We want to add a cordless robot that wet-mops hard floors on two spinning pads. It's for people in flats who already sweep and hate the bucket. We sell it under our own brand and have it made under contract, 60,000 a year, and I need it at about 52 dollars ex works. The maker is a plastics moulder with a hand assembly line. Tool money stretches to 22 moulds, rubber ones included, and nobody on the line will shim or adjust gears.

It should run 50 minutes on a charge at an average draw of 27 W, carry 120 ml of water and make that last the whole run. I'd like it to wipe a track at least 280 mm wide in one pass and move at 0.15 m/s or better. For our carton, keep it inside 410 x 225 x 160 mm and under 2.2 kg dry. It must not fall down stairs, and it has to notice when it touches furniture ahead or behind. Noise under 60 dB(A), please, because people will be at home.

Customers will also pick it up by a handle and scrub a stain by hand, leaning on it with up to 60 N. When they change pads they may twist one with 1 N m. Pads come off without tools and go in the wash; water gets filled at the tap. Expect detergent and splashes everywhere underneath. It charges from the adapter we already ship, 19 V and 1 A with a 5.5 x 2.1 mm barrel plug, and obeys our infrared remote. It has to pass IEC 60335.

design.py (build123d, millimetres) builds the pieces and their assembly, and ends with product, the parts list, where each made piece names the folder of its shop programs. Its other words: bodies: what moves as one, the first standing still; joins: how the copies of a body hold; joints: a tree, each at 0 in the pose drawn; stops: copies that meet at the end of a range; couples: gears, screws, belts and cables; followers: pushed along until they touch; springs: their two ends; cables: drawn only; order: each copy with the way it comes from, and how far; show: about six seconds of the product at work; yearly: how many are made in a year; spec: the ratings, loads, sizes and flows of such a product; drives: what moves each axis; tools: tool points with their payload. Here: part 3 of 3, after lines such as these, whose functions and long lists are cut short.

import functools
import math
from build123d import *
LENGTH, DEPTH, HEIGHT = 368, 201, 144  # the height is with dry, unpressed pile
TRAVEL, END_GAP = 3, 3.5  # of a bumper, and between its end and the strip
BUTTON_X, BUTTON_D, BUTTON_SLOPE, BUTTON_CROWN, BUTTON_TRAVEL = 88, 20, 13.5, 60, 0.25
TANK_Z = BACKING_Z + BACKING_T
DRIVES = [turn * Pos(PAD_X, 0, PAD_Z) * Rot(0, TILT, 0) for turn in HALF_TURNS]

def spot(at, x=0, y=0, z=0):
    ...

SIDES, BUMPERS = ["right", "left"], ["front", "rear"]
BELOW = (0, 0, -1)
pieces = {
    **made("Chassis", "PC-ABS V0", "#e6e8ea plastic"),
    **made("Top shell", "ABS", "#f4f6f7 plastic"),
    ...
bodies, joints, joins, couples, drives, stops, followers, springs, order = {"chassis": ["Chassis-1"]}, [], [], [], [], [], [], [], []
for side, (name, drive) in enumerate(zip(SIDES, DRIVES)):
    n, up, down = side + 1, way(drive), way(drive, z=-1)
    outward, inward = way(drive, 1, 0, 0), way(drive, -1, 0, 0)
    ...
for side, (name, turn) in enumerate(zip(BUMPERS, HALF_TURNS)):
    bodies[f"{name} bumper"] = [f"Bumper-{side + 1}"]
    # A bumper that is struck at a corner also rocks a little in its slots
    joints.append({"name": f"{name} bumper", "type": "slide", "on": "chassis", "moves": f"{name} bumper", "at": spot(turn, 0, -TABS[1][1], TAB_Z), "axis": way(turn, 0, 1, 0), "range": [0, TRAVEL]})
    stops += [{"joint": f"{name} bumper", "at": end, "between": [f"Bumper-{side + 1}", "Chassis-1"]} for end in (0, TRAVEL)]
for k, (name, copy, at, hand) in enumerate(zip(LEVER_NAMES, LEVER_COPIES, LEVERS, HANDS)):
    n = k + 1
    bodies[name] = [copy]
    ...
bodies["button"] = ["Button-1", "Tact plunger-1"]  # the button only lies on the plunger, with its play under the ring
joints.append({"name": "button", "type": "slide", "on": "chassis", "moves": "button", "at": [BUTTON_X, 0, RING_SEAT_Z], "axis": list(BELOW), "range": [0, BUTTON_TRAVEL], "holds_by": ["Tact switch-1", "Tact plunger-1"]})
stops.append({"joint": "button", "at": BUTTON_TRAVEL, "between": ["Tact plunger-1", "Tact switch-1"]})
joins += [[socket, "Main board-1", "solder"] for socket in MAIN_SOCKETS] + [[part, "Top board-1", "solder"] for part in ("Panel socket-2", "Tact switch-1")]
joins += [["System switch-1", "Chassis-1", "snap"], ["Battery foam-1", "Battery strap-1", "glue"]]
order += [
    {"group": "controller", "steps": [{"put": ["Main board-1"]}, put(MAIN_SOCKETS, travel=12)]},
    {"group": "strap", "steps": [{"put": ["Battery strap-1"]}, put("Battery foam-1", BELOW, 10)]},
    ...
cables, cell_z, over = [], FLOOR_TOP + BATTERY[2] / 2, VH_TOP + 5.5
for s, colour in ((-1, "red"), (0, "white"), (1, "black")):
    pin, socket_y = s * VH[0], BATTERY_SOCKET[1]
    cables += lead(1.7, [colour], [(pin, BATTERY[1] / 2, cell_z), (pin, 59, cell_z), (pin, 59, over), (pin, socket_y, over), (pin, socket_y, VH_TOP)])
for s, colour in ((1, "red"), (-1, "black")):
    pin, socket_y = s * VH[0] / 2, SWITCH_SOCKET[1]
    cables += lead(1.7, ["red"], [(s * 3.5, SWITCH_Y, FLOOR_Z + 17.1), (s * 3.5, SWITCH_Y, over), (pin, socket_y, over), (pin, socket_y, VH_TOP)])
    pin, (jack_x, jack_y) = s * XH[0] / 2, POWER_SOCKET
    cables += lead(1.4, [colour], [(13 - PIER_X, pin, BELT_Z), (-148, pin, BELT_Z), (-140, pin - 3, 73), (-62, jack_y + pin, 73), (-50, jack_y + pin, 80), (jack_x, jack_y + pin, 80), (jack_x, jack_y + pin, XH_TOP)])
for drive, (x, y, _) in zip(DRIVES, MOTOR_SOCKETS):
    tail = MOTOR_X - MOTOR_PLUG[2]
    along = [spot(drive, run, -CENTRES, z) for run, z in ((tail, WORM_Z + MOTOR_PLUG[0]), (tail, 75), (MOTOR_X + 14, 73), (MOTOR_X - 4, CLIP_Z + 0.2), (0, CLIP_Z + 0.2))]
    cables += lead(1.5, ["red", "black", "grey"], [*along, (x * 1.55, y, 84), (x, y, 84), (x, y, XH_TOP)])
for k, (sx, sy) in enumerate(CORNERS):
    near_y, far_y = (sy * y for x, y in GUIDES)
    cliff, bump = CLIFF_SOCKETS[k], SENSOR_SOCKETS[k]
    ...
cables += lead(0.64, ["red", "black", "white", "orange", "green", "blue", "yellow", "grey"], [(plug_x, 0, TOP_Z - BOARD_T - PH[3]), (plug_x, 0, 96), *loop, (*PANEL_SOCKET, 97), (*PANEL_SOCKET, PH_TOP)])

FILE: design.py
product = {
    "name": "Twin-pad floor mopping robot",
    "yearly": 60000,
    "pieces": pieces,
    "bodies": bodies,
    "joins": joins,
    "joints": joints,
    "stops": stops,
    "couples": couples,
    "followers": followers,
    "springs": springs,
    "drives": drives,
    "tools": [{"on": f"Tank floor-{side + 1}", "at": spot(drive, z=TANK_Z), "payload_kg": 0.06} for side, drive in enumerate(DRIVES)],  # a full tank
    "cables": cables,
    "order": order,
    "show": [
        {"move": {"button": BUTTON_TRAVEL}, "seconds": 0.3},
        {"move": {"button": 0}, "seconds": 0.2},
        {"move": {"right pad": 900, "left pad": -900}, "seconds": 1.8, "steady": True},  # straight ahead
        {"move": {"front bumper": TRAVEL, "right pad": 1000, "left pad": -1000}, "seconds": 0.4},
        {"move": {"front bumper": 0, "right pad": 640, "left pad": -640}, "seconds": 0.9},  # backs off
        {"move": {"right pad": 1360, "left pad": 80}, "seconds": 1.5, "steady": True},  # turns on the spot
        {"move": {"rear bumper": TRAVEL, "right pad": 1180, "left pad": 260}, "seconds": 0.5},
        {"move": {"rear bumper": 0, "right pad": 1440, "left pad": 0}, "seconds": 0.7},
    ],
    "spec": {
        "size": [368, 201, 141],
        "grams": 1900, "volts": 11.1, "watts": 27, "run_hours": 0.83,
        "loads": [{"on": "Top shell-1", "newtons": 60, "way": list(BELOW), "at": [0, 0, HEIGHT]}, *({"joint": f"{name} pad", "newton_metres": 1} for name in SIDES)],  # mopping by hand, and a hand that twists a tank on
    },
}
